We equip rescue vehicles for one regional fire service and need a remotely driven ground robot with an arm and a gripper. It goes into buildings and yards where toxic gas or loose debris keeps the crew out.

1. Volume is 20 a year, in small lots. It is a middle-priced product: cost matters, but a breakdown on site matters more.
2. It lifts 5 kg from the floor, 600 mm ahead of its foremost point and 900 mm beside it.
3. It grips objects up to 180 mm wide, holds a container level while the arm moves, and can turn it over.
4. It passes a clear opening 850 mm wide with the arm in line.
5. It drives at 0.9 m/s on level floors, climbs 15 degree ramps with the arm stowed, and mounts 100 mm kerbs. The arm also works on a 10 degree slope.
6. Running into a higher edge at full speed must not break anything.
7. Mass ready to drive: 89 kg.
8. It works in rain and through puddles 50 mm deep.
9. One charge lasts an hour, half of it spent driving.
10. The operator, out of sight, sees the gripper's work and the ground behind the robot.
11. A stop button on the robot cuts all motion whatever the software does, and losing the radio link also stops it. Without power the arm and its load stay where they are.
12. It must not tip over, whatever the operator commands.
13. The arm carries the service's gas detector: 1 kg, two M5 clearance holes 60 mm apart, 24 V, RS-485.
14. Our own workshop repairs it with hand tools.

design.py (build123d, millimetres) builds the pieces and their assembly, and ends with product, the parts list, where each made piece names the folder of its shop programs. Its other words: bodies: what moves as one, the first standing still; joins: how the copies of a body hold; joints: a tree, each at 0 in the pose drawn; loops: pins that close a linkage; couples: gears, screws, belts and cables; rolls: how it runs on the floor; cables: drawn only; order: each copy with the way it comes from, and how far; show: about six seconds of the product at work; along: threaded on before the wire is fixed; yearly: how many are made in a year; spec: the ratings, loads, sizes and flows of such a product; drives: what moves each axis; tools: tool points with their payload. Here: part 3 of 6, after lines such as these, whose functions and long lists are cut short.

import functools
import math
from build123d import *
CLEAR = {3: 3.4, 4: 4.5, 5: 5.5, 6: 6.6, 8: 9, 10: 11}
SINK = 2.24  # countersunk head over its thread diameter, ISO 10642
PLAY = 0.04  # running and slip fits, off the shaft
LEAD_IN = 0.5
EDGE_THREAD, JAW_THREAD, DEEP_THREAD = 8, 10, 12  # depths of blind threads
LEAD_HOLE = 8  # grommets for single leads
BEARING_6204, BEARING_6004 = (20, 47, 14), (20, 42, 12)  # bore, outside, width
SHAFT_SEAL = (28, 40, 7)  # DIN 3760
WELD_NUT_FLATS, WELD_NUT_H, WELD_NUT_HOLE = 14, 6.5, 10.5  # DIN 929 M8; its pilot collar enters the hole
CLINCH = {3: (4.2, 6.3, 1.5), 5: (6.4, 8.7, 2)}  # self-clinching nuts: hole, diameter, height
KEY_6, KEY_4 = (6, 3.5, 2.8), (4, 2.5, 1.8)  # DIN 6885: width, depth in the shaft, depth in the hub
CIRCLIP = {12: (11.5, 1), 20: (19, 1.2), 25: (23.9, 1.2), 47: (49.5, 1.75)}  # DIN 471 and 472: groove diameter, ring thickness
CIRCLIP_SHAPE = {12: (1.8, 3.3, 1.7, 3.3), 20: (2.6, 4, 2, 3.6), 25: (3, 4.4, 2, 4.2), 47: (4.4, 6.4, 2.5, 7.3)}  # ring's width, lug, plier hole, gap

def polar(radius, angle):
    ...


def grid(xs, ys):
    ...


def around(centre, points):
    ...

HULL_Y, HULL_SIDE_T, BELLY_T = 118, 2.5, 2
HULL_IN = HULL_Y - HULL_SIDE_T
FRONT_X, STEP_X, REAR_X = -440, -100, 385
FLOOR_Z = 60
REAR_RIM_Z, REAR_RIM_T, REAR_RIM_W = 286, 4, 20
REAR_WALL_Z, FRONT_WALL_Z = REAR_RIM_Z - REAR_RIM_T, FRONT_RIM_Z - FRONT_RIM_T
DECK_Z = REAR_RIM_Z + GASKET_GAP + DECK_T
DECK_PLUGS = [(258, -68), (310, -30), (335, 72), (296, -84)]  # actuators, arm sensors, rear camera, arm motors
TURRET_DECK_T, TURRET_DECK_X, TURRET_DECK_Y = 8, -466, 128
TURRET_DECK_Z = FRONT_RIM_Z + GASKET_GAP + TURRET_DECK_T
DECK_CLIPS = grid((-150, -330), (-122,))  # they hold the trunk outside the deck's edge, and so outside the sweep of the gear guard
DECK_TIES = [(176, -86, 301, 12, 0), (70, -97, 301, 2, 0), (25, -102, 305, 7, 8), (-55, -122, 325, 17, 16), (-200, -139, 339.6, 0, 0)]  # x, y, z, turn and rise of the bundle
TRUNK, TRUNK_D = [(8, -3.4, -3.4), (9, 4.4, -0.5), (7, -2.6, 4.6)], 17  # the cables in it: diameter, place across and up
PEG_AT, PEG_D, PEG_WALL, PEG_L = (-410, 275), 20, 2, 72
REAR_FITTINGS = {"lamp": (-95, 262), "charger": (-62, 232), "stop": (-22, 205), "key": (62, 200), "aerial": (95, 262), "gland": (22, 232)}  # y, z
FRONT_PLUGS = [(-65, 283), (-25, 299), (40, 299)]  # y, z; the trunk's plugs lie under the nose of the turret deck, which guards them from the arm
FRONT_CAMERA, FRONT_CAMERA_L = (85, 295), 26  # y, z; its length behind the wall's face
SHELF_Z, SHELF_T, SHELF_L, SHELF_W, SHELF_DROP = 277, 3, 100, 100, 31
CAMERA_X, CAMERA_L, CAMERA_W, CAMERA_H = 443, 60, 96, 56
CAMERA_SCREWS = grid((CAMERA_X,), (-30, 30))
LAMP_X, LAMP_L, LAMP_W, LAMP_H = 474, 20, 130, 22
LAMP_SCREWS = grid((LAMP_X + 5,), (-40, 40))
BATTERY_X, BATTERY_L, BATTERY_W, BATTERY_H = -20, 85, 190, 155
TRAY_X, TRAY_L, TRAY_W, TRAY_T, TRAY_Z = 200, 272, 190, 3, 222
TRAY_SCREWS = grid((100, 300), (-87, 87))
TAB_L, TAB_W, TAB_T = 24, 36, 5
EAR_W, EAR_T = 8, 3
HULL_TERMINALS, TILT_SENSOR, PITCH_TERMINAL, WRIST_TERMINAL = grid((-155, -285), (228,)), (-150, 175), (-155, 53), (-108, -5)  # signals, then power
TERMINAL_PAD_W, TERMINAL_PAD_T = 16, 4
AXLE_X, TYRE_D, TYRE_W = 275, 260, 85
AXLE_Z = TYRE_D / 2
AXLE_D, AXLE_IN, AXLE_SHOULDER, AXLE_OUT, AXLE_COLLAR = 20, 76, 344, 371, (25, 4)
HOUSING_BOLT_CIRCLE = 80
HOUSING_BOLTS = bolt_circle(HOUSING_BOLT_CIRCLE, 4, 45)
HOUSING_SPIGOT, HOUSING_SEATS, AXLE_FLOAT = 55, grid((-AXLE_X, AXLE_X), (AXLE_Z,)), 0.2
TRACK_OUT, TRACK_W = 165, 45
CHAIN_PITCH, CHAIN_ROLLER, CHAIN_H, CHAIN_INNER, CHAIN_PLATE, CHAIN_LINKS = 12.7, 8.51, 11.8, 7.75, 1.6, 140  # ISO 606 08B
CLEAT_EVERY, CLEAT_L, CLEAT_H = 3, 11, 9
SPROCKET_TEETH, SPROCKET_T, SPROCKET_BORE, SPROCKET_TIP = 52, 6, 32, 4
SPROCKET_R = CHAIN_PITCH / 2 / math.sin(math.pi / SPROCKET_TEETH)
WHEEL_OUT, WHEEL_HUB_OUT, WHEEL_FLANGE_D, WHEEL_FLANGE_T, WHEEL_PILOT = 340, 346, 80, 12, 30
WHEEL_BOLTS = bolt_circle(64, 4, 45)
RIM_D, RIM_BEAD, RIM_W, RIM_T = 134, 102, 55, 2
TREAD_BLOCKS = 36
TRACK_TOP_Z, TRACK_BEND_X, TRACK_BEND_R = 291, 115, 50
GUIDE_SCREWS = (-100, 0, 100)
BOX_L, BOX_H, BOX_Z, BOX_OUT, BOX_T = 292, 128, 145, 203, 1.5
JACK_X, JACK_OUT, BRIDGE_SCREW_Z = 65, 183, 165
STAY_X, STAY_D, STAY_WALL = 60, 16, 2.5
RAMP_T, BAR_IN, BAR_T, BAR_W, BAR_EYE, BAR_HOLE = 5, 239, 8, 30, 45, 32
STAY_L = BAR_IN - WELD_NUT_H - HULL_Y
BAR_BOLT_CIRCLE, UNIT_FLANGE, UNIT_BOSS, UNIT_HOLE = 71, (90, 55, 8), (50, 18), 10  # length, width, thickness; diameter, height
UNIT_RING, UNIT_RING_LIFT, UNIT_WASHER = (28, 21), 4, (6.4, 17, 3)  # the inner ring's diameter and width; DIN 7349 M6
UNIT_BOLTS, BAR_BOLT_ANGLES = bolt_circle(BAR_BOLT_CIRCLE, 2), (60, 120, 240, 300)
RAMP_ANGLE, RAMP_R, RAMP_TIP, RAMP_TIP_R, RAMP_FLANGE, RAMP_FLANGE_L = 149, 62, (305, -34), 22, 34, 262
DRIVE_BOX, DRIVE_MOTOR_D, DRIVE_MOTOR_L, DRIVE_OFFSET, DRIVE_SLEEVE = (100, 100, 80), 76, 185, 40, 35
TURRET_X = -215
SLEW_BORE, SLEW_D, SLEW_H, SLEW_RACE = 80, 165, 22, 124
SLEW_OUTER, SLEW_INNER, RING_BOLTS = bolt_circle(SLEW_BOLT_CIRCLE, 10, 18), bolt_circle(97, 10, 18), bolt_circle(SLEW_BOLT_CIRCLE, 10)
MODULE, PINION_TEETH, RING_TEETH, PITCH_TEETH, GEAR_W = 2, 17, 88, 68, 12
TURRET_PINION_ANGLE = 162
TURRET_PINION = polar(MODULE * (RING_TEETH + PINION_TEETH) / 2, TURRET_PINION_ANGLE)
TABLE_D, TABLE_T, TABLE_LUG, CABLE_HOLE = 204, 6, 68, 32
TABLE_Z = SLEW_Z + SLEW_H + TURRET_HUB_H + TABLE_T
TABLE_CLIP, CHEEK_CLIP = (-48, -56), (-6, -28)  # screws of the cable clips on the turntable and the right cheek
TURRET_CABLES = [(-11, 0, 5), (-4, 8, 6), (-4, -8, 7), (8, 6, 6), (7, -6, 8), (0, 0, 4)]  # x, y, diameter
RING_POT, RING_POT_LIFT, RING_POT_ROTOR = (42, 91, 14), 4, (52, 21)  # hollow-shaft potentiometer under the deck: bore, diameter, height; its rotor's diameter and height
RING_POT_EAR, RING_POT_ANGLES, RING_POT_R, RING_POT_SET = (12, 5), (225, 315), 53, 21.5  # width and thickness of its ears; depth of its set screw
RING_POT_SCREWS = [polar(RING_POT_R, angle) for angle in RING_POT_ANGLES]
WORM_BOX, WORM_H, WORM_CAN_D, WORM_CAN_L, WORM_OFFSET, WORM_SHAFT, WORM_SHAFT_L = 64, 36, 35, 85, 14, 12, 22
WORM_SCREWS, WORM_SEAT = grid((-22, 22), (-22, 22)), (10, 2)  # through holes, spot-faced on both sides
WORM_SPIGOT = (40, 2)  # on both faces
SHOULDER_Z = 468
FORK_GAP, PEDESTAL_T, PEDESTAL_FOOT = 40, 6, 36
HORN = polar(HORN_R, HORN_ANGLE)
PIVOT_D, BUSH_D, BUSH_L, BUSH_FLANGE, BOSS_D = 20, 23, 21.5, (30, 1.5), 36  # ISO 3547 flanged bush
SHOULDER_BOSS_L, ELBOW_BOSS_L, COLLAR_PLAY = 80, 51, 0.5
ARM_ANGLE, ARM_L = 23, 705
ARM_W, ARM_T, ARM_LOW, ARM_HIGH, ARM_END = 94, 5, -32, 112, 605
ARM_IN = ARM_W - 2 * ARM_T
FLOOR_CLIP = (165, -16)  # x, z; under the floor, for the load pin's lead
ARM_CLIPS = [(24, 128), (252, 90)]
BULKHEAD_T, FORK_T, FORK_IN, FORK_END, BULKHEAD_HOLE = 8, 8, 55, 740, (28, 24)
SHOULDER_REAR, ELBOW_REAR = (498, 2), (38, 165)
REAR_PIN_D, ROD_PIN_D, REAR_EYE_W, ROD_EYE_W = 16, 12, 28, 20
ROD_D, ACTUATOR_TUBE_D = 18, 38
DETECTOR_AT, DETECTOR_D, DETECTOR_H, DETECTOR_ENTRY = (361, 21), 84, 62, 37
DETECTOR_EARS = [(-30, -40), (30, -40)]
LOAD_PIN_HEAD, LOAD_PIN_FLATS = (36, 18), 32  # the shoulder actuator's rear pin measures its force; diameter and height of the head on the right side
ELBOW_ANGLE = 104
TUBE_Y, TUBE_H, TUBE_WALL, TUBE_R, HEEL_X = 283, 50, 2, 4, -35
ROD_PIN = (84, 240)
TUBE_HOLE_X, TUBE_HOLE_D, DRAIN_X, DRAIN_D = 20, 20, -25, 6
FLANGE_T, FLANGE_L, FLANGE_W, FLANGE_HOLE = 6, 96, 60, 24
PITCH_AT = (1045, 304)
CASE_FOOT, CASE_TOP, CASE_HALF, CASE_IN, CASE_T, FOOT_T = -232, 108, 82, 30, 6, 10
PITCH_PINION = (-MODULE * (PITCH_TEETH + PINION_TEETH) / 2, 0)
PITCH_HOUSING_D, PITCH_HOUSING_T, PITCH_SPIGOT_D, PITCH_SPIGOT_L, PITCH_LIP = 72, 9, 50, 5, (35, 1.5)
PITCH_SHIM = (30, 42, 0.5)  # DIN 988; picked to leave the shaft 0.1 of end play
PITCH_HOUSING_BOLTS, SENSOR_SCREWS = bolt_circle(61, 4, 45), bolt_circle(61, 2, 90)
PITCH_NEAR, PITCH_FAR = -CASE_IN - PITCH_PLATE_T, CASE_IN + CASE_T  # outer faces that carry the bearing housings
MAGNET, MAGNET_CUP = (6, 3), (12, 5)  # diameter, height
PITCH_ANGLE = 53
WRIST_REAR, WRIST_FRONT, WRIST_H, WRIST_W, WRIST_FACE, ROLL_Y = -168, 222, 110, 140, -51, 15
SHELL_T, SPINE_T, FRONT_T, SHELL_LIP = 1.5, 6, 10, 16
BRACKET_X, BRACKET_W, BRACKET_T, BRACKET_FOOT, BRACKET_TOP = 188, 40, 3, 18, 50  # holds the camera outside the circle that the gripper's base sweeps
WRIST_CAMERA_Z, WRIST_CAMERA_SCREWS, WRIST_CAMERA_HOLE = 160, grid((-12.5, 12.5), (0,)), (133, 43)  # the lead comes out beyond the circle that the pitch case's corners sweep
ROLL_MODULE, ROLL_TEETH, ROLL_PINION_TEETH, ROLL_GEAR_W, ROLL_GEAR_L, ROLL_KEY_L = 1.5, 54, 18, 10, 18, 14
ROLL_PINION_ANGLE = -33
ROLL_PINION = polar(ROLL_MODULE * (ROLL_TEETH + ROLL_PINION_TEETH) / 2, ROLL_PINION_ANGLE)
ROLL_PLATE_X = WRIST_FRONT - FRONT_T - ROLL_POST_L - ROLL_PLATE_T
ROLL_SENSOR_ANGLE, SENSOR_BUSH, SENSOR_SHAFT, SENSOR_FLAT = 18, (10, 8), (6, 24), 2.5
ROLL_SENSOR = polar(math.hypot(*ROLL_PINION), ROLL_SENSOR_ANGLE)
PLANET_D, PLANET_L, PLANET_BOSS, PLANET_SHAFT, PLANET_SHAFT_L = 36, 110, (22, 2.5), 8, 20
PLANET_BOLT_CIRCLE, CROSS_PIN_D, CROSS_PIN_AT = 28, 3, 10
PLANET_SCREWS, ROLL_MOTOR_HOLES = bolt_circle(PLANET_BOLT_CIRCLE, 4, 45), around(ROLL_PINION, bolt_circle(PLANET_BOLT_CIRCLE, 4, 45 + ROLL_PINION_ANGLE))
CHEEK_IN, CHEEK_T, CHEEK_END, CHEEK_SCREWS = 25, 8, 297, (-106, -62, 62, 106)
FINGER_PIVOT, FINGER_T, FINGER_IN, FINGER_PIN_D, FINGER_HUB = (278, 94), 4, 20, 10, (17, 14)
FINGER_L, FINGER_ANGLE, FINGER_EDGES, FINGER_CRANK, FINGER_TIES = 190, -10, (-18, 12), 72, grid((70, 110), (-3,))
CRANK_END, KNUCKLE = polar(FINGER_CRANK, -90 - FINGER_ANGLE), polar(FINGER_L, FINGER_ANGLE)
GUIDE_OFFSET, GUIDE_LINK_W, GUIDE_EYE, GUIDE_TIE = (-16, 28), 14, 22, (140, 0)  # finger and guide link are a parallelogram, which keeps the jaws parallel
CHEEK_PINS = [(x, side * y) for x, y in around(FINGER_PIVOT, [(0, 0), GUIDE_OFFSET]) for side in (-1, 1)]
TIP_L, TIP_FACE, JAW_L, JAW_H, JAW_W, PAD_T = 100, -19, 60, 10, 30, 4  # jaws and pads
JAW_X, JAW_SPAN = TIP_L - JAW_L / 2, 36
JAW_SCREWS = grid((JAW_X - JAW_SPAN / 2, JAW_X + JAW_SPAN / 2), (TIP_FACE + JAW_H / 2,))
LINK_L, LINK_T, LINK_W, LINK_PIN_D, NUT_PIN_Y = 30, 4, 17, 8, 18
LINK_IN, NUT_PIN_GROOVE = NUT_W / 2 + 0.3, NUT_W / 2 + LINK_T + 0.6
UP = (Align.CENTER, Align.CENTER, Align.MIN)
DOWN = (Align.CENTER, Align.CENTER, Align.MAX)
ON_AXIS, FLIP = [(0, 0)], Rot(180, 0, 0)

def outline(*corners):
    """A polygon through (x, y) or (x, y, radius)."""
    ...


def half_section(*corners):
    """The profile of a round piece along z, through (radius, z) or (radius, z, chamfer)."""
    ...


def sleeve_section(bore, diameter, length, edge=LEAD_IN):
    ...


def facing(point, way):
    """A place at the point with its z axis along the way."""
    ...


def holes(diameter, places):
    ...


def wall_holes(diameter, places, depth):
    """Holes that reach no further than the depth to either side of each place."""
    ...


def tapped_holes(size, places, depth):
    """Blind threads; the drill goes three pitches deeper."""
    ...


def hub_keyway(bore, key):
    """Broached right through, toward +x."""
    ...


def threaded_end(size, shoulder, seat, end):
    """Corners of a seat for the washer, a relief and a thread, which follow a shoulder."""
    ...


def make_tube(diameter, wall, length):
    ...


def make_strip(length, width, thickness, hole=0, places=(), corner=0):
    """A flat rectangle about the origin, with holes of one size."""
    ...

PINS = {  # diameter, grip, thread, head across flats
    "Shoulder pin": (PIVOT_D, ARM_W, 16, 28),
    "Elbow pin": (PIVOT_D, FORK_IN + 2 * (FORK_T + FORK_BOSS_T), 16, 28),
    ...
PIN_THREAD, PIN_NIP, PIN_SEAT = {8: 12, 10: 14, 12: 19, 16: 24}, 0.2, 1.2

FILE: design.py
def make_finger_plate():
    """A bell crank about its pivot, with the long arm along x; +y is away from the other finger."""
    (inner, outer), (x, y), eye = FINGER_EDGES, CRANK_END, 9
    with BuildPart() as plate:
        extrude(outline((-outer - 2, outer, outer), (x - eye, y - eye, eye - 1), (x + eye, y - eye, eye - 1), (x + eye + 2, inner, 14), (FINGER_L + outer, inner, 16), (FINGER_L + outer, outer, outer)), FINGER_T)
        Hole(FINGER_HUB[1] / 2)
        holes(LINK_PIN_D - 2, [CRANK_END, (FINGER_L, 0)])
        holes(CLEAR[4], FINGER_TIES)
    return plate.part


def make_guide_link():
    with BuildPart() as link:
        with BuildSketch():
            with Locations((FINGER_L / 2, 0)):
                SlotCenterToCenter(FINGER_L, GUIDE_LINK_W)
            Circle(GUIDE_EYE / 2)
        extrude(amount=FINGER_T)
        Hole(FINGER_HUB[1] / 2)
        holes(LINK_PIN_D - 2, [(FINGER_L, 0)])
        holes(CLEAR[4], [GUIDE_TIE])
    return link.part


def make_fingertip():
    """About the knuckle, where it hangs on the finger."""
    (x, y), eye = GUIDE_OFFSET, 10
    with BuildPart() as plate:
        extrude(outline((-eye, TIP_FACE, 8), (TIP_L, TIP_FACE, 1), (TIP_L, TIP_FACE + JAW_H, 3), (x - eye - 4, y + eye + 6, eye - 1)), FINGER_T)
        holes(LINK_PIN_D, [(0, 0), GUIDE_OFFSET])
        holes(CLEAR[4], JAW_SCREWS)
    return plate.part


def make_finger_hub():
    bore, r, spigot, end = FINGER_PIN_D / 2, FINGER_HUB[0] / 2, (FINGER_HUB[1] - PLAY) / 2, CHEEK_IN - COLLAR_PLAY
    with BuildPart() as hub:
        revolve(half_section((bore, -end, 0.3), (spigot, -end, 0.3), (spigot, -FINGER_IN), (r, -FINGER_IN), (r, FINGER_IN), (spigot, FINGER_IN), (spigot, end, 0.3), (bore, end, 0.3)), Axis.Z)
    return hub.part


def make_link_pin():
    """Its shoulders trap it between a pair of plates, and its thick middle keeps apart the pair that turns on it."""
    steps = [((LINK_PIN_D - 2 - PLAY) / 2, FINGER_IN + FINGER_T), ((LINK_PIN_D - PLAY) / 2, FINGER_IN), (5.5, JAW_W / 2 - 0.2)]
    half = [(0, steps[0][1]), (*steps[0], 0.3), (steps[0][0], steps[1][1]), steps[1], (steps[1][0], steps[2][1]), steps[2]]
    with BuildPart() as pin:
        revolve(half_section(*[(corner[0], -corner[1], *corner[2:]) for corner in half], *half[::-1]), Axis.Z)
    return pin.part


def make_nut_pin():
    r, groove = (LINK_PIN_D - PLAY) / 2, NUT_PIN_GROOVE
    half = [(0, groove + 2.5), (r, groove + 2.5, 0.3), (r, groove + 0.8), (3, groove + 0.8), (3, groove), (r, groove)]  # grooves for DIN 6799 6
    with BuildPart() as pin:
        revolve(half_section(*[(corner[0], -corner[1], *corner[2:]) for corner in half], *half[::-1]), Axis.Z)
    return pin.part


def make_push_link():
    with BuildPart() as link:
        with BuildSketch():
            with Locations((LINK_L / 2, 0)):
                SlotCenterToCenter(LINK_L, LINK_W)
        extrude(amount=LINK_T)
        holes(LINK_PIN_D, [(0, 0), (LINK_L, 0)])
    return link.part


def make_jaw():
    with BuildPart() as jaw:
        Box(JAW_L, JAW_H, JAW_W)
        tapped_holes(4, [facing((x, 0, way * JAW_W / 2), (0, 0, way)) for x in (-JAW_SPAN / 2, JAW_SPAN / 2) for way in (-1, 1)], JAW_THREAD)
    return jaw.part


def make_jaw_pad():
    return make_strip(JAW_L, JAW_W, PAD_T, corner=2)


# ================================================================ Standard parts
HEX = {3: 5.5, 4: 7, 5: 8, 6: 10, 8: 13, 10: 16, 12: 18, 16: 24}
NUT_HEIGHT = {5: (4.7, 6.2), 8: (6.8, 9.2), 10: (8.4, 11.4), 12: (10.8, 14.4), 16: (14.8, 19.6)}  # plain, and with its nylon insert
WASHER = {6: (6.4, 12, 1.6), 8: (8.4, 16, 1.6), 10: (10.5, 20, 2), 12: (13, 24, 2.5), 16: (17, 30, 3)}
CAP_HEAD = {3: (5.5, 2.5), 4: (7, 3), 5: (8.5, 4), 6: (10, 5), 8: (13, 6)}  # diameter, key
BUTTON_HEAD = {3: (5.7, 2), 4: (7.6, 2.5), 5: (9.5, 3), 6: (10.5, 4), 8: (14, 5)}


def hexagon(flats, z=0):
    with BuildSketch(Plane.XY.offset(z)) as shape:
        RegularPolygon(flats / 2, 6, major_radius=False)
    return shape.sketch


@functools.cache
def make_screw(standard, size, length):
    r, cap, button = size / 2, CAP_HEAD[size], BUTTON_HEAD[size]
    head, key, top = {
        "ISO4762": ([(r, 0), (cap[0] / 2, 0), (cap[0] / 2, size, 0.1 * size)], cap[1], size),
        "ISO7380": ([(r, 0), (button[0] / 2, 0), (button[0] / 2, 0.1 * size), (0.38 * button[0], 0.38 * size), (0.22 * button[0], 0.55 * size)], button[1], 0.55 * size),
        "ISO10642": ([(r, r - SINK * r), (SINK * r, 0)], button[1], 0),
        "ISO4026": ([(r, 0)], r, 0),
        "ISO4017": ([(r, 0)], 0, 0)}[standard]
    with BuildPart() as screw:
        revolve(half_section((0, -length), (r, -length, 0.12 * size), *head, (0, top)), Axis.Z)
        if key:
            extrude(hexagon(key, top), -0.45 * size, mode=Mode.SUBTRACT)
        else:
            extrude(hexagon(HEX[size]), 0.6625 * size)
    return screw.part


def make_hex_nut(size, flats, height, collar=0):
    with BuildPart() as nut:
        extrude(hexagon(flats), height)
        if collar:
            Cylinder(0.47 * flats, collar, align=UP)
        Hole(size / 2)
    return nut.part


def make_weld_nut():
    with BuildPart() as nut:
        extrude(hexagon(WELD_NUT_FLATS), WELD_NUT_H)
        Cylinder(WELD_NUT_HOLE / 2 - 0.05, 0.9, align=DOWN)
        wall_holes(8, [(0, 0, 0)], WELD_NUT_H)
    return nut.part


def make_lock_nut(size):
    return make_hex_nut(size, HEX[size], *NUT_HEIGHT[size])


def make_flat_ring(bore, diameter, thickness):
    return make_tube(diameter, (diameter - bore) / 2, thickness)


def make_washer(size):
    return make_flat_ring(*WASHER[size])


def make_standoff(size, length, stud=0):
    with BuildPart() as standoff:
        extrude(hexagon(HEX[size]), length)
        wall_holes(size, [(0, 0, length)] + [(0, 0, 0)] * (not stud), min(3 * size, length - 2))
        if stud:
            Cylinder(size / 2, stud, align=DOWN)
    return standoff.part


def make_shoulder_screw(diameter, length, size, thread, head):
    with BuildPart() as screw:
        revolve(half_section((0, -thread), (size / 2, -thread, 0.5), (size / 2, 0), ((diameter - PLAY) / 2, 0), ((diameter - PLAY) / 2, length), (head[0] / 2, length), (head[0] / 2, length + head[1], 0.5), (0, length + head[1])), Axis.Z)
        extrude(hexagon(diameter / 2, length + head[1]), -0.55 * head[1], mode=Mode.SUBTRACT)
    return screw.part


def make_clinch_nut(size):
    hole, diameter, height = CLINCH[size]
    with BuildPart() as nut:
        revolve(half_section((size / 2, -0.9), (hole / 2, -0.9), (hole / 2, 0), (diameter / 2, 0), (diameter / 2, height), (size / 2, height)), Axis.Z)
    return nut.part


def make_dowel(diameter, length):
    with BuildPart() as dowel:
        Cylinder(diameter / 2, length, align=UP)
        chamfer(dowel.edges().filter_by(GeomType.CIRCLE), diameter / 10)
    return dowel.part


def make_spring_pin(length):
    with BuildPart() as pin:
        Cylinder(CROSS_PIN_D / 2, length, align=DOWN)
        chamfer(pin.edges().filter_by(GeomType.CIRCLE), 0.6, 0.3)
        Hole(CROSS_PIN_D / 2 - 0.6)
        Box(0.36, CROSS_PIN_D, length, align=(Align.CENTER, Align.MAX, Align.MAX), mode=Mode.SUBTRACT)
    return pin.part


def make_o_ring(bore, cord):
    with BuildPart() as ring:
        Torus((bore + cord) / 2, cord / 2)
    return ring.part


def make_shim():
    bore, diameter, thickness = PITCH_SHIM
    return make_tube(diameter - 0.2, (diameter - 0.2 - bore) / 2, thickness)


def make_inner_ring(bearing):
    bore, diameter, width = bearing
    with BuildPart() as ring:
        revolve(sleeve_section(bore, bore + 0.32 * (diameter - bore), width, 0.3), Axis.Z)
    return ring.part


def make_outer_ring(bearing):
    """With its balls and seals."""
    bore, diameter, width = bearing
    inner, land, r = (bore + 0.32 * (diameter - bore)) / 2 + 0.1, (diameter - 0.26 * (diameter - bore)) / 2, diameter / 2
    with BuildPart() as ring:
        revolve(half_section((inner, 0.6), (land, 0.6), (land, 0), (r, 0, 0.3), (r, width, 0.3), (land, width), (land, width - 0.6), (inner, width - 0.6)), Axis.Z)
    return ring.part


def make_flange_unit():
    """The housing, with the outer ring that swivels in it."""
    (_, width, thickness), (boss, height), ear = UNIT_FLANGE, UNIT_BOSS, (UNIT_FLANGE[0] - BAR_BOLT_CIRCLE) / 2
    slope = math.asin((width - 2 * ear) / BAR_BOLT_CIRCLE)
    tip, side = width / 2 / math.sin(slope), width / 2 / math.cos(slope)
    with BuildPart() as housing:
        extrude(outline((-tip, 0, ear), (0, -side, width / 2), (tip, 0, ear), (0, side, width / 2)), thickness)
        revolve(half_section((0, 0), (boss / 2, 0), (boss / 2, height, 1.5), (0, height)), Axis.Z)
        Hole(UNIT_RING[0] / 2 + 0.1)
        wall_holes(BEARING_6004[1], ON_AXIS, UNIT_RING_LIFT + 1)
        holes(UNIT_HOLE, UNIT_BOLTS)
    return housing.part


def make_unit_ring():
    with BuildPart() as ring:
        revolve(sleeve_section(AXLE_D, *UNIT_RING, 0.3), Axis.Z)
    return ring.part


def make_shaft_seal():
    r, rim, width = SHAFT_SEAL[0] / 2, SHAFT_SEAL[1] / 2, SHAFT_SEAL[2]
    with BuildPart() as seal:
        revolve(half_section((r + 1.5, 0), (rim, 0, 0.5), (rim, width, 0.5), (rim - 1.6, width), (rim - 1.6, 2), (r + 2.4, 2), (r + 2.4, width - 0.5), (r + 1.4, width - 0.5), (r, 5)), Axis.Z)
    return seal.part


def make_flanged_bush():
    flange, thick = BUSH_FLANGE[0] / 2, BUSH_FLANGE[1]
    with BuildPart() as bush:
        revolve(half_section((PIVOT_D / 2, thick - BUSH_L), (BUSH_D / 2, thick - BUSH_L, 0.5), (BUSH_D / 2, 0), (flange, 0), (flange, thick), (PIVOT_D / 2, thick, 0.5)), Axis.Z)
    return bush.part


def make_key(key, length):
    with BuildPart() as part:
        with BuildSketch():
            SlotOverall(length, key[0])
        extrude(amount=key[0])
        chamfer(part.faces().sort_by(Axis.Z)[0].edges() + part.faces().sort_by(Axis.Z)[-1].edges(), key[0] / 20)
    return part.part

def make_shaft_circlip(size):
    (groove, thickness), (width, lug, hole, gap) = CIRCLIP[size], CIRCLIP_SHAPE[size]
    inner, across = groove / 2, gap / 2 + hole
    with BuildPart() as ring:
        with BuildSketch() as flat:
            with Locations((0, 0.2 * width)):
                Circle(inner + 0.8 * width)
            with Locations((-across, -0.6 * inner), (across, -0.6 * inner)):
                Rectangle(2 * hole, inner + lug, align=(Align.CENTER, Align.MAX))
            Circle(inner + lug, mode=Mode.INTERSECT)
            Circle(inner, mode=Mode.SUBTRACT)
            Rectangle(gap, inner + 2 * lug, align=(Align.CENTER, Align.MAX), mode=Mode.SUBTRACT)
            fillet(flat.vertices(), 0.15 * width)
            with Locations(*grid((-across, across), (-math.sqrt((inner + lug - hole)**2 - across**2),))):
                Circle(hole / 2, mode=Mode.SUBTRACT)
        extrude(amount=thickness)
    return ring.part


def make_bore_circlip(size=47):
    (groove, thickness), (width, lug, hole, gap) = CIRCLIP[size], CIRCLIP_SHAPE[size]
    outer, across = groove / 2, gap / 2 + hole
    reach = outer - lug + hole
    turn = math.asin(across / reach)
    with BuildPart() as ring:
        with BuildSketch() as flat:
            Circle(outer + width)
            with Locations((0, -0.2 * width)):
                Circle(outer - 0.8 * width, mode=Mode.SUBTRACT)
            with Locations(Rot(0, 0, math.degrees(turn)) * Pos(-gap / 4, -outer)):
                Rectangle(2 * hole + gap / 2, 2 * lug)
            mirror(about=Plane.YZ)
            Circle(outer, mode=Mode.INTERSECT)
            Rectangle(gap, 2 * outer, align=(Align.CENTER, Align.MAX), mode=Mode.SUBTRACT)
            fillet(flat.vertices(), 0.2 * width)
            with Locations(*grid((-across, across), (-reach * math.cos(turn),))):
                Circle(hole / 2, mode=Mode.SUBTRACT)
        extrude(amount=thickness)
    return ring.part


def make_e_clip():
    with BuildPart() as clip:
        Cylinder(6, 0.7, align=UP)
        Hole(3)
        Box(10, 5.3, 2, align=(Align.MAX, Align.CENTER, Align.CENTER), mode=Mode.SUBTRACT)
    return clip.part


def make_magnet():
    with BuildPart() as magnet:
        Cylinder(MAGNET[0] / 2, MAGNET[1], align=UP)
    return magnet.part


CLIP_LOOP = (-17, 10, 9)  # from the screw, above the face, inside radius


def make_cable_clip():
    x, z, r = CLIP_LOOP
    with BuildPart() as clip:
        with BuildSketch(Plane.XZ):
            with Locations((x, z)):
                Circle(z)
            add(outline((x, 0), (6, 0), (6, 2), (x, 2)))
            with Locations((x, z)):
                Circle(r, mode=Mode.SUBTRACT)
        extrude(amount=6, both=True)
        wall_holes(5.3, [(0, 0, 0)], 3)
    return clip.part


def make_cable_tie():
    """Drawn tight round the cables of the trunk, which run along x."""
    with BuildPart() as tie:
        with BuildSketch(Plane.YZ):
            Circle(TRUNK_D / 2 + 1.3)
            with Locations((TRUNK_D / 2, 0)):
                Rectangle(5.6, 8, align=(Align.MIN, Align.CENTER))
            Circle(TRUNK_D / 2, mode=Mode.SUBTRACT)
        extrude(amount=2.4, both=True)
    return tie.part


def make_gland():
    with BuildPart() as gland:
        revolve(half_section((0, -8), (8, -8), (8, 12), (8.5, 12), (8.5, 21, 2.5), (0, 21)), Axis.Z)
        extrude(hexagon(18), 5)
        extrude(hexagon(18, 8), 8)
        Hole(4.5)
    return gland.part


GROMMETS = {  # hole, wall
    "Bulkhead grommet": (BULKHEAD_HOLE[1], BULKHEAD_T), "Tube grommet": (TUBE_HOLE_D, TUBE_WALL), "Flange grommet": (FLANGE_HOLE, FLANGE_T),
    "Case grommet": (LEAD_HOLE, CASE_T), "Spine grommet": (LEAD_HOLE, SPINE_T)}


def make_grommet(hole, wall):
    r, lip = hole / 2, min(2, hole / 8)
    with BuildPart() as grommet:
        revolve(half_section((r - 2, -2), (r + lip, -2, 0.8), (r + lip, 0), (r, 0), (r, wall), (r + lip, wall), (r + lip, wall + 2, 0.8), (r - 2, wall + 2)), Axis.Z)
    return grommet.part


def make_turret_grommet():
    """Its membrane closes round each cable."""
    with BuildPart() as grommet:
        add(make_grommet(CABLE_HOLE, TABLE_T))
        with Locations((0, 0, TABLE_T)):
            Cylinder(CABLE_HOLE / 2 - 1, 2)
        for x, y, diameter in TURRET_CABLES:
            holes(diameter, [(x, y)])
    return grommet.part


# ================================================================ Bought units
def make_tyre():
    # The inner tube and its valve are left out
    r, half, bead, flange, seat = TYRE_D / 2, TYRE_W / 2, 0.98 * RIM_BEAD / 2, RIM_D / 2 + 1, RIM_W / 2
    wall = [(bead, -seat), (flange, -seat), (flange + 10, -half, 14), (r, -half, 34), (r, half, 34), (flange + 10, half, 14), (flange, seat), (bead, seat)]
    with BuildPart() as tyre:
        with BuildSketch(Plane.XZ):
            add(outline(*wall))
            with Locations((r, -7), (r, 7)):
                Rectangle(6, 2.5, mode=Mode.SUBTRACT)
        revolve(axis=Axis.Z)
        with BuildSketch(Plane.XZ):
            for way in (-1, 1):
                add(outline((r - 3.5, 10 * way), (r + 1, 10 * way), (r + 1, half * way), (r - 20, half * way), (r - 20, (half - 7) * way), (r - 8, (half - 19) * way)))
        cut = extrude(amount=1.75, both=True, mode=Mode.PRIVATE)
        with PolarLocations(0, TREAD_BLOCKS):
            add(cut, mode=Mode.SUBTRACT)
    return tyre.part


def make_rim_half():
    bead, seat = RIM_BEAD / 2, RIM_W / 2
    with BuildPart() as rim:
        revolve(Plane.XZ * outline((WHEEL_PILOT / 2, 0), (bead, 0, 6), (bead, seat), (RIM_D / 2, seat), (RIM_D / 2, seat + RIM_T + 2, 0.9), (RIM_D / 2 - RIM_T, seat + RIM_T + 2, 0.9), (RIM_D / 2 - RIM_T, seat + RIM_T),
                                   (bead - RIM_T, seat + RIM_T, RIM_T), (bead - RIM_T, RIM_T, 4), (WHEEL_PILOT / 2, RIM_T)), Axis.Z)
        holes(CLEAR[8], WHEEL_BOLTS)
    return rim.part


CHAIN_STEP = 2 * math.pi * SPROCKET_R / SPROCKET_TEETH
SPROCKET_PHASE = math.degrees((math.ceil(AXLE_X / CHAIN_STEP) * CHAIN_STEP - AXLE_X) / SPROCKET_R)


def chain_pin(k):
    """Where pin k lies. Pin 0 is in the middle of the lower run, and the loop is symmetric."""
    if k > CHAIN_LINKS / 2:
        x, z = chain_pin(CHAIN_LINKS - k)
        return -x, z
    bend = (TRACK_BEND_X, TRACK_TOP_Z - TRACK_BEND_R)
    dx, dz, step = AXLE_X - bend[0], bend[1] - AXLE_Z, SPROCKET_R - TRACK_BEND_R
    slope, run = math.atan2(dz, dx) - math.asin(step / math.hypot(dx, dz)), math.sqrt(dx**2 + dz**2 - step**2)
    s = k * CHAIN_STEP - AXLE_X
    if s < 0:
        return s + AXLE_X, AXLE_Z - SPROCKET_R
    wrap = min(s / SPROCKET_R, math.pi - slope)
    x, z = around((AXLE_X, AXLE_Z), [polar(SPROCKET_R, math.degrees(wrap) - 90)])[0]
    s -= wrap * SPROCKET_R
    if s < run:
        return x - s * math.cos(slope), z + s * math.sin(slope)
    wrap = min((s - run) / TRACK_BEND_R, slope)
    x, z = around(bend, [polar(TRACK_BEND_R, 90 - math.degrees(slope - wrap))])[0]
    return x - (s - run - wrap * TRACK_BEND_R), z


def make_track():
    """Attachment chain with a cleat on every third link, and one shorter gap at the connecting link."""
    # The link plates are drawn as two side bands
    pins = [Vector(chain_pin(k)) for k in range(CHAIN_LINKS)]
    links = list(zip(pins, pins[1:] + pins[:1]))
    outs = [(b - a).normalized().rotate(Axis.Z, -90) for a, b in links]
    rims = [[], []]
    for (a, b), out, before in zip(links, outs, outs[-1:] + outs):
        for rim, way in zip(rims, (1, -1)):
            rim += [a + (out + before).normalized() * (way * CHAIN_H / 2), (a + b) / 2 + out * (way * 0.38 * CHAIN_H)]
    band = Face(Wire.make_polygon(rims[0]), [Wire.make_polygon(rims[1])])
    places = [Location((a + b) / 2, (0, 0, math.degrees(math.atan2(out.Y, out.X)))) for (a, b), out in zip(links, outs)]
    root = 0.3 * CHAIN_H
    with BuildPart() as cleat:
        extrude(outline((CHAIN_H / 2 + 0.5, -CLEAT_L / 2), (CHAIN_H / 2 + CLEAT_H, -CLEAT_L / 2), (CHAIN_H / 2 + CLEAT_H, 3 - CLEAT_L / 2), (CHAIN_H / 2 + 3, 3 - CLEAT_L / 2),
                        (CHAIN_H / 2 + 3, CLEAT_L / 2), (CHAIN_H / 2 + 0.5, CLEAT_L / 2)), TRACK_W / 2, both=True)
        with Locations(*[(root, 0, way * (CHAIN_INNER / 2 + 1.5 * CHAIN_PLATE)) for way in (-1, 1)]):
            Box(CHAIN_H / 2 + 1 - root, CLEAT_L - 3, CHAIN_PLATE / 2, align=(Align.MIN, Align.CENTER, Align.CENTER))
    with BuildPart() as track:
        extrude([Pos(0, 0, z) * band for z in (CHAIN_INNER / 2, -CHAIN_INNER / 2 - 2 * CHAIN_PLATE)], 2 * CHAIN_PLATE, dir=(0, 0, 1))
        with Locations(*pins):
            Cylinder(CHAIN_ROLLER / 2, CHAIN_INNER + CHAIN_PLATE)
        with Locations(*places[::CLEAT_EVERY]):
            add(cleat.part)
    return track.part


def make_drive_gearmotor():
    length, height, width = DRIVE_BOX
    with BuildPart() as case:
        with BuildSketch():
            RectangleRounded(length, height, 12)
            with Locations((0, DRIVE_OFFSET)):
                RectangleRounded(length, width, 6)
        extrude(amount=width / 2, both=True)
        with Locations(facing((-length / 2, DRIVE_OFFSET, 0), (-1, 0, 0))):
            Cylinder(DRIVE_MOTOR_D / 2, DRIVE_MOTOR_L - 35, align=UP)
            Cylinder(DRIVE_MOTOR_D / 2 - 4, DRIVE_MOTOR_L, align=UP)  # brake and Hall sensor
        Hole(DRIVE_SLEEVE / 2 + 0.1)
        Cylinder(DRIVE_SLEEVE / 2 + 5.1, width - 19.8, mode=Mode.SUBTRACT)
        wall_holes(HOUSING_SPIGOT, [(0, 0, z) for z in (-width / 2, width / 2)], 4)
        wall_holes(CLEAR[8], HOUSING_BOLTS, width)
    return case.part


def make_drive_output():
    with BuildPart() as sleeve:
        Cylinder(DRIVE_SLEEVE / 2, DRIVE_BOX[2] - 1)
        Cylinder(DRIVE_SLEEVE / 2 + 5, DRIVE_BOX[2] - 20)  # between the gearbox's own bearings
        Hole(AXLE_D / 2)
        hub_keyway(AXLE_D, KEY_6)
    return sleeve.part


def make_slew_ring(inner):
    race, middle, vee = SLEW_RACE / 2 + (-0.25 if inner else 0.25), SLEW_H / 2, 6
    back = (SLEW_BORE if inner else SLEW_D) / 2
    with BuildPart() as ring:
        revolve(half_section((back, 0, 1), (race, 0), (race, middle - vee), (race + vee, middle), (race, middle + vee), (race, SLEW_H), (back, SLEW_H, 1)), Axis.Z)
        holes(5 if inner else CLEAR[5], SLEW_INNER if inner else SLEW_OUTER)
    return ring.part


def make_worm_gearmotor():
    with BuildPart() as case:
        with BuildSketch():
            RectangleRounded(WORM_BOX, WORM_BOX, 8)
        extrude(amount=-WORM_H)
        with Locations(facing((WORM_OFFSET, -WORM_BOX / 2, -WORM_H / 2), (0, -1, 0))):
            Cylinder(WORM_CAN_D / 2, WORM_CAN_L - 16, align=UP)
            Cylinder(WORM_CAN_D / 2 - 1.5, WORM_CAN_L, align=UP)  # encoder
        with Locations((0, 0, -WORM_H / 2)):
            Cylinder((WORM_SPIGOT[0] - PLAY) / 2, WORM_H + 2 * WORM_SPIGOT[1])
        Cylinder(15, WORM_SPIGOT[1], align=UP, mode=Mode.SUBTRACT)
        wall_holes(30, [(0, 0, -WORM_H)], 3)
        extrude(hexagon(17, 3 - WORM_H), -5)  # sets the slip clutch
        wall_holes(WORM_SHAFT + 0.2, [(0, 0, 0)], WORM_H - 6)
        holes(CLEAR[5], WORM_SCREWS)
        wall_holes(WORM_SEAT[0], [(x, y, z) for x, y in WORM_SCREWS for z in (0, -WORM_H)], WORM_SEAT[1])
    return case.part


def make_worm_output():
    with BuildPart() as shaft:
        revolve(half_section((0, 6 - WORM_H), (WORM_SHAFT / 2, 6 - WORM_H), (WORM_SHAFT / 2, WORM_SHAFT_L, LEAD_IN), (0, WORM_SHAFT_L)), Axis.Z)
        with Locations(Pos(WORM_SHAFT / 2 - KEY_4[1], 0, WORM_SHAFT_L / 2) * Rot(0, 90, 0)):
            add(make_key(KEY_4, 16))
    return shaft.part


def make_planetary_gearmotor(length):
    """Behind the motor sit its brake, if it has one, and its encoder."""
    r = PLANET_D / 2
    with BuildPart() as case:
        revolve(half_section((0, -length), (r - 2, -length, 1), (r - 2, 14 - PLANET_L), (r - 0.2, 14 - PLANET_L, 1), (r - 0.2, -40), (r, -40), (r, 0, 0.4),
                             (PLANET_BOSS[0] / 2, 0), (PLANET_BOSS[0] / 2, PLANET_BOSS[1]), (0, PLANET_BOSS[1])), Axis.Z)
        wall_holes(PLANET_SHAFT + 0.2, [(0, 0, 0)], 7)
        wall_holes(3, PLANET_SCREWS, 7)
    return case.part


def make_planetary_output():
    with BuildPart() as shaft:
        revolve(half_section((0, -7), (PLANET_SHAFT / 2, -7), (PLANET_SHAFT / 2, PLANET_SHAFT_L, 0.4), (0, PLANET_SHAFT_L)), Axis.Z)
        wall_holes(CROSS_PIN_D, [facing((0, 0, CROSS_PIN_AT), (0, 1, 0))], PLANET_SHAFT)
    return shaft.part


def make_actuator(closed, gearbox, motor_y, motor_d, motor_from, motor_to):
    """The case, about its rear pin. The rod leaves along +x."""
    nose = closed - 48
    with BuildPart() as case:
        with BuildSketch(Plane.YZ.offset(20)):
            with Locations((motor_y / 2, 0)):
                SlotCenterToCenter(motor_y, 46)
        extrude(amount=gearbox - 20)
        with BuildSketch():
            with Locations((10, 0)):
                SlotCenterToCenter(20, 32)
        extrude(amount=REAR_EYE_W / 2, both=True)
        with Locations(facing((motor_from, motor_y, 0), (1, 0, 0))):
            add(revolve(half_section((0, 0), (motor_d / 2, 0, 3), (motor_d / 2, motor_to - motor_from, 3), (0, motor_to - motor_from)), Axis.Z, mode=Mode.PRIVATE))
            with Locations((0, 0, 78)):
                Cylinder(motor_d / 2 + 1.5, 6)  # the band at the seam of gear and motor
        with Locations(facing((gearbox, 0, 0), (1, 0, 0))):
            Cylinder(ACTUATOR_TUBE_D / 2, nose - gearbox, align=UP)
            with Locations((0, 0, nose - gearbox)):
                Cylinder(ACTUATOR_TUBE_D / 2 + 0.5, 10, align=DOWN)  # the wiper's cap
            Cylinder(ROD_D / 2 + 0.1, closed, align=UP, mode=Mode.SUBTRACT)
        Hole(REAR_PIN_D / 2 + 0.05)
    return case.part


def make_actuator_rod(closed, gearbox):
    """About the pin in its eye."""
    with BuildPart() as rod:
        with Locations(facing((0, 0, 0), (-1, 0, 0))):
            Cylinder(ROD_D / 2, closed - gearbox - 2, align=UP)
        Cylinder(13, ROD_EYE_W)
        Hole(ROD_PIN_D / 2 + 0.05)
    return rod.part


def make_battery():
    with BuildPart() as battery:
        Box(BATTERY_L, BATTERY_W, BATTERY_H, align=UP)
        fillet(battery.edges().filter_by(Axis.Z), 5)
        with Locations((0, 55, BATTERY_H)):
            Box(30, 24, 14, align=UP)  # keyed power plug
    return battery.part


def make_module(length, width, height, fins=0):
    """A cased electric unit with a mounting ear at each end, and a row of plug-in terminals along each side."""
    with BuildPart() as module:
        Box(length + 2 * EAR_W, min(width, 20), EAR_T, align=UP)
        Box(length, width, 0.6 * height, align=UP)
        Box(length - 4, 0.55 * width, height, align=UP)
        if fins:
            with Locations((0, 0, height)), GridLocations(length / (fins + 1), 0, fins, 1):
                Box(3, width, 0.35 * height, align=DOWN, mode=Mode.SUBTRACT)
        holes(CLEAR[3], grid((-(length + EAR_W) / 2, (length + EAR_W) / 2), (0,)))
    return module.part


def make_panel_fitting(collar, front, behind):
    """An M16 x 1 fitting on the panel's face z = 0: diameter and height of its collar and its front, and its length behind."""
    with BuildPart() as fitting:
        revolve(half_section((0, -behind), (7, -behind), (7, -10), (8, -10), (8, 0), (collar[0] / 2, 0), (collar[0] / 2, collar[1], 0.8), (front[0] / 2, collar[1]), (front[0] / 2, front[1], 1), (0, front[1])), Axis.Z)
    return fitting.part


def make_stop_head():
    with BuildPart() as head:
        revolve(Plane.XZ * outline((0, 9), (6, 9), (6, 13), (15, 13, 1.5), (15, 27, 7), (0, 27)), Axis.Z)
    return head.part


def make_elbow_plug(length):
    """A panel socket with its right-angle plug, which points along +x."""
    with BuildPart() as plug:
        add(make_panel_fitting((22, 4), (20, 25), 14))
        with Locations(facing((0, 0, 14), (1, 0, 0))):
            Cylinder(8.5, length, align=UP)
    return plug.part


def make_aerial():
    with BuildPart() as aerial:
        add(make_panel_fitting((20, 4), (14, 30), 14))
        with Locations(Location((0, 0, 24), (0, -15, 0))):
            Cylinder(5, 160, align=UP)
            with Locations((0, 0, 90)):
                Cylinder(7.5, 75, align=UP)
    return aerial.part


def make_rear_camera():
    with BuildPart() as camera:
        Box(CAMERA_L, CAMERA_W, CAMERA_H, align=UP)
        fillet(camera.edges().filter_by(Axis.X), 5)
        with Locations(facing((CAMERA_L / 2, -14, CAMERA_H / 2 + 4), (1, 0, 0))):
            Cylinder(17, 6, align=UP)
        wall_holes(4, [(x - CAMERA_X, y, z) for x, y in CAMERA_SCREWS for z in (0, CAMERA_H)], 9)
    return camera.part


def make_disc(diameter, thickness):
    with BuildPart() as disc:
        revolve(half_section((0, 0), (diameter / 2, 0), (diameter / 2, thickness, min(thickness / 3, 0.2 * diameter)), (0, thickness)), Axis.Z)
    return disc.part


def make_lamp_bar():
    with BuildPart() as lamp:
        Box(LAMP_L, LAMP_W, LAMP_H, align=(Align.MIN, Align.CENTER, Align.MAX))
        with Locations(*[facing((LAMP_L, y, -LAMP_H / 2), (1, 0, 0)) for y in (-50, -25, 0, 25, 50)]):
            Cylinder(8, 3, align=UP)
        wall_holes(4, around((-LAMP_X, 0), LAMP_SCREWS), 9)
    return lamp.part


def make_wrist_camera():
    with BuildPart() as camera:
        Box(46, 26, 26, align=UP)
        with Locations(facing((23, 0, 13), (1, 0, 0))):
            Cylinder(12, 3, align=UP)  # ring light
            Cylinder(7, 8, align=UP)
        wall_holes(3, WRIST_CAMERA_SCREWS, 8)
    return camera.part


def make_potentiometer():
    with BuildPart() as case:
        Cylinder(11, 20, align=DOWN)
        Cylinder(SENSOR_BUSH[0] / 2, SENSOR_BUSH[1], align=UP)
        wall_holes(SENSOR_SHAFT[0] + 0.1, [(0, 0, 0)], SENSOR_BUSH[1])
    return case.part


def make_potentiometer_shaft():
    (diameter, length), bush = SENSOR_SHAFT, SENSOR_BUSH[1]
    with BuildPart() as shaft:
        revolve(half_section((0, -bush), ((diameter - PLAY) / 2, -bush), ((diameter - PLAY) / 2, length, 0.3), (0, length)), Axis.Z)
        with Locations((0, SENSOR_FLAT, bush + 1)):
            Box(diameter, diameter, length, align=(Align.CENTER, Align.MIN, Align.MIN), mode=Mode.SUBTRACT)
    return shaft.part


def make_ring_pot():
    """The case of the turret's potentiometer. Its ears have play on their screws, so it centres itself on the quill."""
    (_, diameter, height), (width, thickness) = RING_POT, RING_POT_EAR
    with BuildPart() as case:
        with Locations((0, 0, -RING_POT_LIFT)):
            Cylinder(diameter / 2, height, align=DOWN)
        with BuildSketch():
            for angle in RING_POT_ANGLES:
                SlotCenterPoint(polar(RING_POT_R - width / 2, angle), polar(RING_POT_R, angle), width)
        extrude(amount=-thickness)
        Hole(RING_POT_ROTOR[0] / 2 + 0.1)
        holes(CLEAR[5], RING_POT_SCREWS)
    return case.part


def make_ring_pot_rotor():
    (diameter, height), bore = RING_POT_ROTOR, RING_POT[0]
    with BuildPart() as rotor:
        revolve(Pos(0, 0, -RING_POT_LIFT - height) * sleeve_section(bore, diameter, height), Axis.Z)
        wall_holes(3, [facing((0, diameter / 2, -RING_POT_SET), (0, 1, 0))], diameter - bore)
    return rotor.part


def make_load_pin():
    """It has the shank and thread of the actuator pin, strain gauges in its bore and the amplifier in its head."""
    (diameter, grip, thread, _), (head, height) = PINS["Actuator pin"], LOAD_PIN_HEAD
    r = (diameter - PLAY) / 2
    with BuildPart() as pin:
        revolve(half_section((0, -height), (head / 2, -height, 1.5), (head / 2, 0), (r, 0), (r, grip - PIN_NIP, 0.3), *threaded_end(thread, grip - PIN_NIP, PIN_SEAT, grip + PIN_THREAD[thread])), Axis.Z)
        Box(2 * head, LOAD_PIN_FLATS, 4 * grip, mode=Mode.INTERSECT)
    return pin.part


def make_angle_sensor():
    with BuildPart() as sensor:
        with BuildSketch():
            SlotOverall(PITCH_HOUSING_D - 2, 16, rotation=90)
        extrude(amount=4)
        Cylinder(21, 14, align=UP)
        wall_holes(32, [(0, 0, 0)], 2.5)
        holes(CLEAR[3], SENSOR_SCREWS)
    return sensor.part


def make_detector():
    with BuildPart() as housing:
        Cylinder(DETECTOR_D / 2, DETECTOR_H, align=UP)
        with Locations((0, 0, DETECTOR_H / 2 + 4)):
            Box(72, 58, 50, align=(Align.CENTER, Align.MIN, Align.CENTER))
            with Locations(facing((-78, DETECTOR_ENTRY, 0), (1, 0, 0))):
                Cylinder(17, 128, align=UP)
            with Locations(facing((0, 0, 0), (0, -1, 0))):
                Cylinder(19, 52, align=UP)
        with BuildSketch():
            with Locations((0, DETECTOR_EARS[0][1])):
                SlotCenterToCenter(DETECTOR_EARS[1][0] - DETECTOR_EARS[0][0], 18)
        extrude(amount=5)
        holes(CLEAR[5], DETECTOR_EARS)
    return housing.part


def make_detector_cover():
    r = DETECTOR_D / 2 - 2
    with BuildPart() as cover:
        revolve(half_section((0, 0), (r, 0), (r, 18, 4), (r - 15, 18), (r - 15, 11), (0, 11)), Axis.Z)
    return cover.part


def make_detector_cap():
    with BuildPart() as cap:
        revolve(half_section((0, 0), (25, 0), (25, 12, 2), (18, 12), (18, 6), (0, 6)), Axis.Z)
    return cap.part


def make_detector_alarm():
    with BuildPart() as alarm:
        Cylinder(13, 14, align=UP)
        with Locations(facing((0, -42, 29), (0, 1, 0))):
            add(revolve(half_section((0, 0), (19, 0, 2), (19, 20), (17, 20), (17, 23), (19, 23), (19, 60, 2), (0, 60)), Axis.Z, mode=Mode.PRIVATE))
    return alarm.part


# ================================================================ Frames of the links
WORLD, CROSS, UPRIGHT = Location(), Plane.YZ.location, Rot(90, 0, 0)
SIDES = [UPRIGHT, Rot(0, 0, 180) * UPRIGHT]  # left, right: y up, z out
CORNERS = [(SIDES[0], 1), (SIDES[0], -1), (SIDES[1], -1), (SIDES[1], 1)]
WHEELS = ["left rear", "left front", "right rear", "right front"]
SEATS = [side * Pos(way * AXLE_X, AXLE_Z) for side, way in CORNERS]
AXLES = [seat * Rot(0, 0, way * SPROCKET_PHASE) for seat, (side, way) in zip(SEATS, CORNERS)]
BOXES = [side * Pos(0, BOX_Z, BOX_OUT) * Rot(0, 180, 0) for side in SIDES]
RAMPS = [SEATS[1] * Pos(0, 0, BAR_IN - RAMP_T) * Rot(0, 0, RAMP_ANGLE), SEATS[3] * Pos(0, 0, BAR_IN - RAMP_T) * Rot(0, 0, 180 - RAMP_ANGLE)]
TIPS = [ramp * Pos(RAMP_TIP[0], way * RAMP_TIP[1]) * FLIP for ramp, way in zip(RAMPS, (1, -1))]
REAR = {name: Pos(REAR_X, y, z) * Rot(0, 90, 0) for name, (y, z) in REAR_FITTINGS.items()}
FRONT = [Pos(FRONT_X, y, z) * Rot(0, -90, 0) * Rot(0, 0, -90) for y, z in FRONT_PLUGS]
FRONT_EYE = Pos(FRONT_X, *FRONT_CAMERA) * Rot(0, -90, 0)
PLUGS = [Pos(x, y, DECK_Z) * Rot(0, 0, turn) for (x, y), turn in zip(DECK_PLUGS, (192, 188, 170, 190))]
TIES = [Pos(x, y, z) * Rot(0, 0, turn) * Rot(0, rise, 0) for x, y, z, turn, rise in DECK_TIES]
CAMERA = Pos(CAMERA_X, 0, SHELF_Z)
TURRET = Pos(TURRET_X, 0, 0)
UNDER_DECK = Pos(TURRET_X, 0, TURRET_DECK_Z - TURRET_DECK_T)
SHOULDER = Pos(TURRET_X, 0, SHOULDER_Z) * UPRIGHT
ARM = SHOULDER * Rot(0, 0, ARM_ANGLE)
FORE = ARM * Pos(ARM_L, 0) * Rot(0, 0, ELBOW_ANGLE) * FLIP
PITCH_UNIT = FORE * Pos(*PITCH_AT)
CASE = PITCH_UNIT * Pos(0, 0, PITCH_FAR) * FLIP
PITCH_HOUSINGS = [PITCH_UNIT * Pos(0, 0, PITCH_NEAR) * FLIP, PITCH_UNIT * Pos(0, 0, PITCH_FAR)]
WRIST = PITCH_UNIT * Rot(0, 0, -PITCH_ANGLE)
BOX = WRIST * Pos(0, ROLL_Y, WRIST_FACE - WRIST_W / 2)
ROLL = BOX * Rot(0, 90, 0)
PIVOTS = [BOX * Pos(*FINGER_PIVOT), BOX * FLIP * Pos(*FINGER_PIVOT)]
FINGERS, GUIDES = [[pivot * Pos(*offset) * Rot(0, 0, FINGER_ANGLE) for pivot in PIVOTS] for offset in ((0, 0), GUIDE_OFFSET)]
KNUCKLES = [pivot * Pos(*KNUCKLE) for pivot in PIVOTS]
DETECTOR = ARM * Pos(*DETECTOR_AT, ARM_W / 2)
DETECTOR_MID = DETECTOR * Pos(0, 0, DETECTOR_H / 2 + 4)


def spot(frame, *point):
    return [round(value, 3) for value in (frame * Pos(*point)).position]


def way(frame, *vector):
    return [round(value, 6) for value in (frame * Pos(*vector)).position - frame.position]


def on(frame, points, z=0, turn=WORLD):
    return [frame * Pos(x, y, z) * turn for x, y in points]


def each(frames, *offsets):
    return [frame * offset for frame in frames for offset in offsets]


def up(z):
    return Pos(0, 0, z)


def both_faces(frame, point, half):
    """Places that look out from both faces of something 2 x half wide."""
    return [frame * Pos(*point, half), frame * Pos(*point, -half) * FLIP]


def pair(frame, inner, thickness):
    return [frame * up(inner), frame * up(-inner - thickness)]


def key_seat(diameter, key, z):
    return Pos(diameter / 2 - key[1], 0, z) * Rot(0, 90, 0)


def meshed(toward, gear_turn, gear_teeth, teeth):
    """The turn of a pinion that stands in that direction from its gear."""
    return Rot(0, 0, toward + 180 + 180 / teeth + (toward - gear_turn) * gear_teeth / teeth)


def strut(rear, front):
    """The place of an actuator between two points of the lower arm's plane, and its length."""
    x, y, _ = (ARM.inverse() * front).position - Vector(rear)
    return ARM * Pos(*rear) * Rot(0, 0, math.degrees(math.atan2(y, x))) * (FLIP if x < 0 else WORLD), math.hypot(x, y)


SHOULDER_STRUT, SHOULDER_LENGTH = strut(SHOULDER_REAR, SHOULDER * Pos(*HORN))
ELBOW_STRUT, ELBOW_LENGTH = strut(ELBOW_REAR, FORE * Pos(*ROD_PIN))
TURRET_MOTOR = TURRET * Pos(*TURRET_PINION, TABLE_Z)
PITCH_MOTOR = PITCH_UNIT * Pos(*PITCH_PINION, CASE_IN - WORM_H)
WORM_OUTPUTS = [TURRET_MOTOR * meshed(TURRET_PINION_ANGLE, TURRET_PINION_ANGLE, RING_TEETH, PINION_TEETH) * FLIP, PITCH_MOTOR * meshed(180, -PITCH_ANGLE, PITCH_TEETH, PINION_TEETH) * FLIP]
ROLL_MOTOR = ROLL * Pos(*ROLL_PINION, ROLL_PLATE_X) * Rot(0, 0, ROLL_PINION_ANGLE)
ROLL_OUTPUT = ROLL * Pos(*ROLL_PINION, ROLL_PLATE_X) * meshed(ROLL_PINION_ANGLE, 0, ROLL_TEETH, ROLL_PINION_TEETH)
ROLL_POT = ROLL * Pos(*ROLL_SENSOR, ROLL_PLATE_X)
ROLL_POT_SHAFT = ROLL_POT * meshed(ROLL_SENSOR_ANGLE, 0, ROLL_TEETH, ROLL_PINION_TEETH)
WRIST_CAMERA = BOX * Pos(BRACKET_X, BRACKET_TOP, WRIST_CAMERA_Z) * Rot(-90, 0, 0)
RAILS = each(SIDES, Pos(0, BOX_Z - BOX_H / 2, TRACK_OUT) * Rot(90, 0, 0))  # under the side boxes, z down
TILT = UPRIGHT * Pos(*TILT_SENSOR, TERMINAL_PAD_T - HULL_IN)
TERMINALS = [*on(UPRIGHT, HULL_TERMINALS, TERMINAL_PAD_T - HULL_IN), CASE * Pos(*PITCH_TERMINAL, CASE_T), BOX * Pos(*WRIST_TERMINAL, WRIST_W / 2 - SPINE_T) * FLIP]
LOAD_PIN = ARM * Pos(*SHOULDER_REAR, -PINS["Actuator pin"][1] / 2)
CLIPS = [*on(WORLD, DECK_CLIPS, TURRET_DECK_Z, Rot(0, 0, 90)), ARM * Pos(*ARM_CLIPS[0], ARM_W / 2), TURRET * Pos(*TABLE_CLIP, TABLE_Z),
         ARM * Pos(FLOOR_CLIP[0], ARM_LOW, FLOOR_CLIP[1]) * UPRIGHT * Rot(0, 0, 90),  # screwed into the plate
         ARM * Pos(*ARM_CLIPS[1], ARM_IN / 2) * Rot(0, 0, 90) * FLIP, SHOULDER * Pos(*CHEEK_CLIP, -FORK_GAP / 2) * Rot(0, 0, 35)]  # bolted through it
PIN_AXES = {"Shoulder pin": [ARM], "Elbow pin": [ARM * Pos(ARM_L, 0)], "Actuator pin": on(ARM, [ELBOW_REAR]), "Horn pin": [SHOULDER * Pos(*HORN)],
            "Rod pin": [FORE * Pos(*ROD_PIN) * FLIP], "Finger pin": on(BOX * FLIP, CHEEK_PINS)}
PIN_NUTS = sorted({size for _, _, size, _ in PINS.values()})
OUTWARD = {"+x": Rot(0, 90, 0), "-x": Rot(0, -90, 0), "+y": Rot(-90, 0, 0), "-y": Rot(90, 0, 0)}


def pin_ends(size, beyond=0):
    return [axis * FLIP * up(PINS[name][1] / 2 + beyond) for name in PINS if PINS[name][2] == size for axis in PIN_AXES[name]]


# ================================================================ Where each copy stands
PLACES = {
    # Hull
    "Belly": [WORLD],
    "Hull side": pair(UPRIGHT, HULL_IN, HULL_SIDE_T),
    "Cross tube": [UPRIGHT * Pos(-AXLE_X, AXLE_Z, -HULL_IN)],
    "Terminal pad": on(UPRIGHT, HULL_TERMINALS, -HULL_IN),
    "Sensor pad": on(UPRIGHT, [TILT_SENSOR], -HULL_IN),
    "Lifting peg": both_faces(UPRIGHT, PEG_AT, HULL_Y),

    "Step wall": [Pos(STEP_X - HULL_SIDE_T, 0, (REAR_WALL_Z + FRONT_WALL_Z) / 2) * CROSS],
    "Rear rim": [up(REAR_WALL_Z)],
    "Front rim": [up(FRONT_WALL_Z)],
    "Tray tab": [Pos(x, math.copysign(HULL_IN - TAB_W / 2, y), TRAY_Z - TAB_T) * Rot(0, 0, 180 * (y > 0)) for x, y in TRAY_SCREWS],
    "Side box": BOXES,
    "Battery tray": [Pos(BATTERY_X, 0, FLOOR_Z + BELLY_T)],
    "Weld nut": each(BOXES, *on(WORLD, grid((-JACK_X, JACK_X), (BOX_H / 2 - BOX_T,)), BOX_OUT - JACK_OUT, OUTWARD["-y"]),
                     *[Pos(x * (BOX_L / 2 - BOX_T), BRIDGE_SCREW_Z - BOX_Z, BOX_OUT - JACK_OUT) * OUTWARD[side] for x, side in ((1, "-x"), (-1, "+x"))])
                + each(SIDES, *on(WORLD, grid((-STAY_X, STAY_X), (AXLE_Z,)), HULL_Y + STAY_L))
                + each(SEATS[1::2], *[Rot(0, 0, 45 + 90 * k) * Pos(0, HOUSING_BOLT_CIRCLE / 2, HULL_IN) * FLIP for k in range(4)]),
    "Rail nut": each(RAILS, *on(WORLD, grid(GUIDE_SCREWS, (0,)), -BOX_T, FLIP)),
    "Deck gasket": [up(REAR_RIM_Z)],
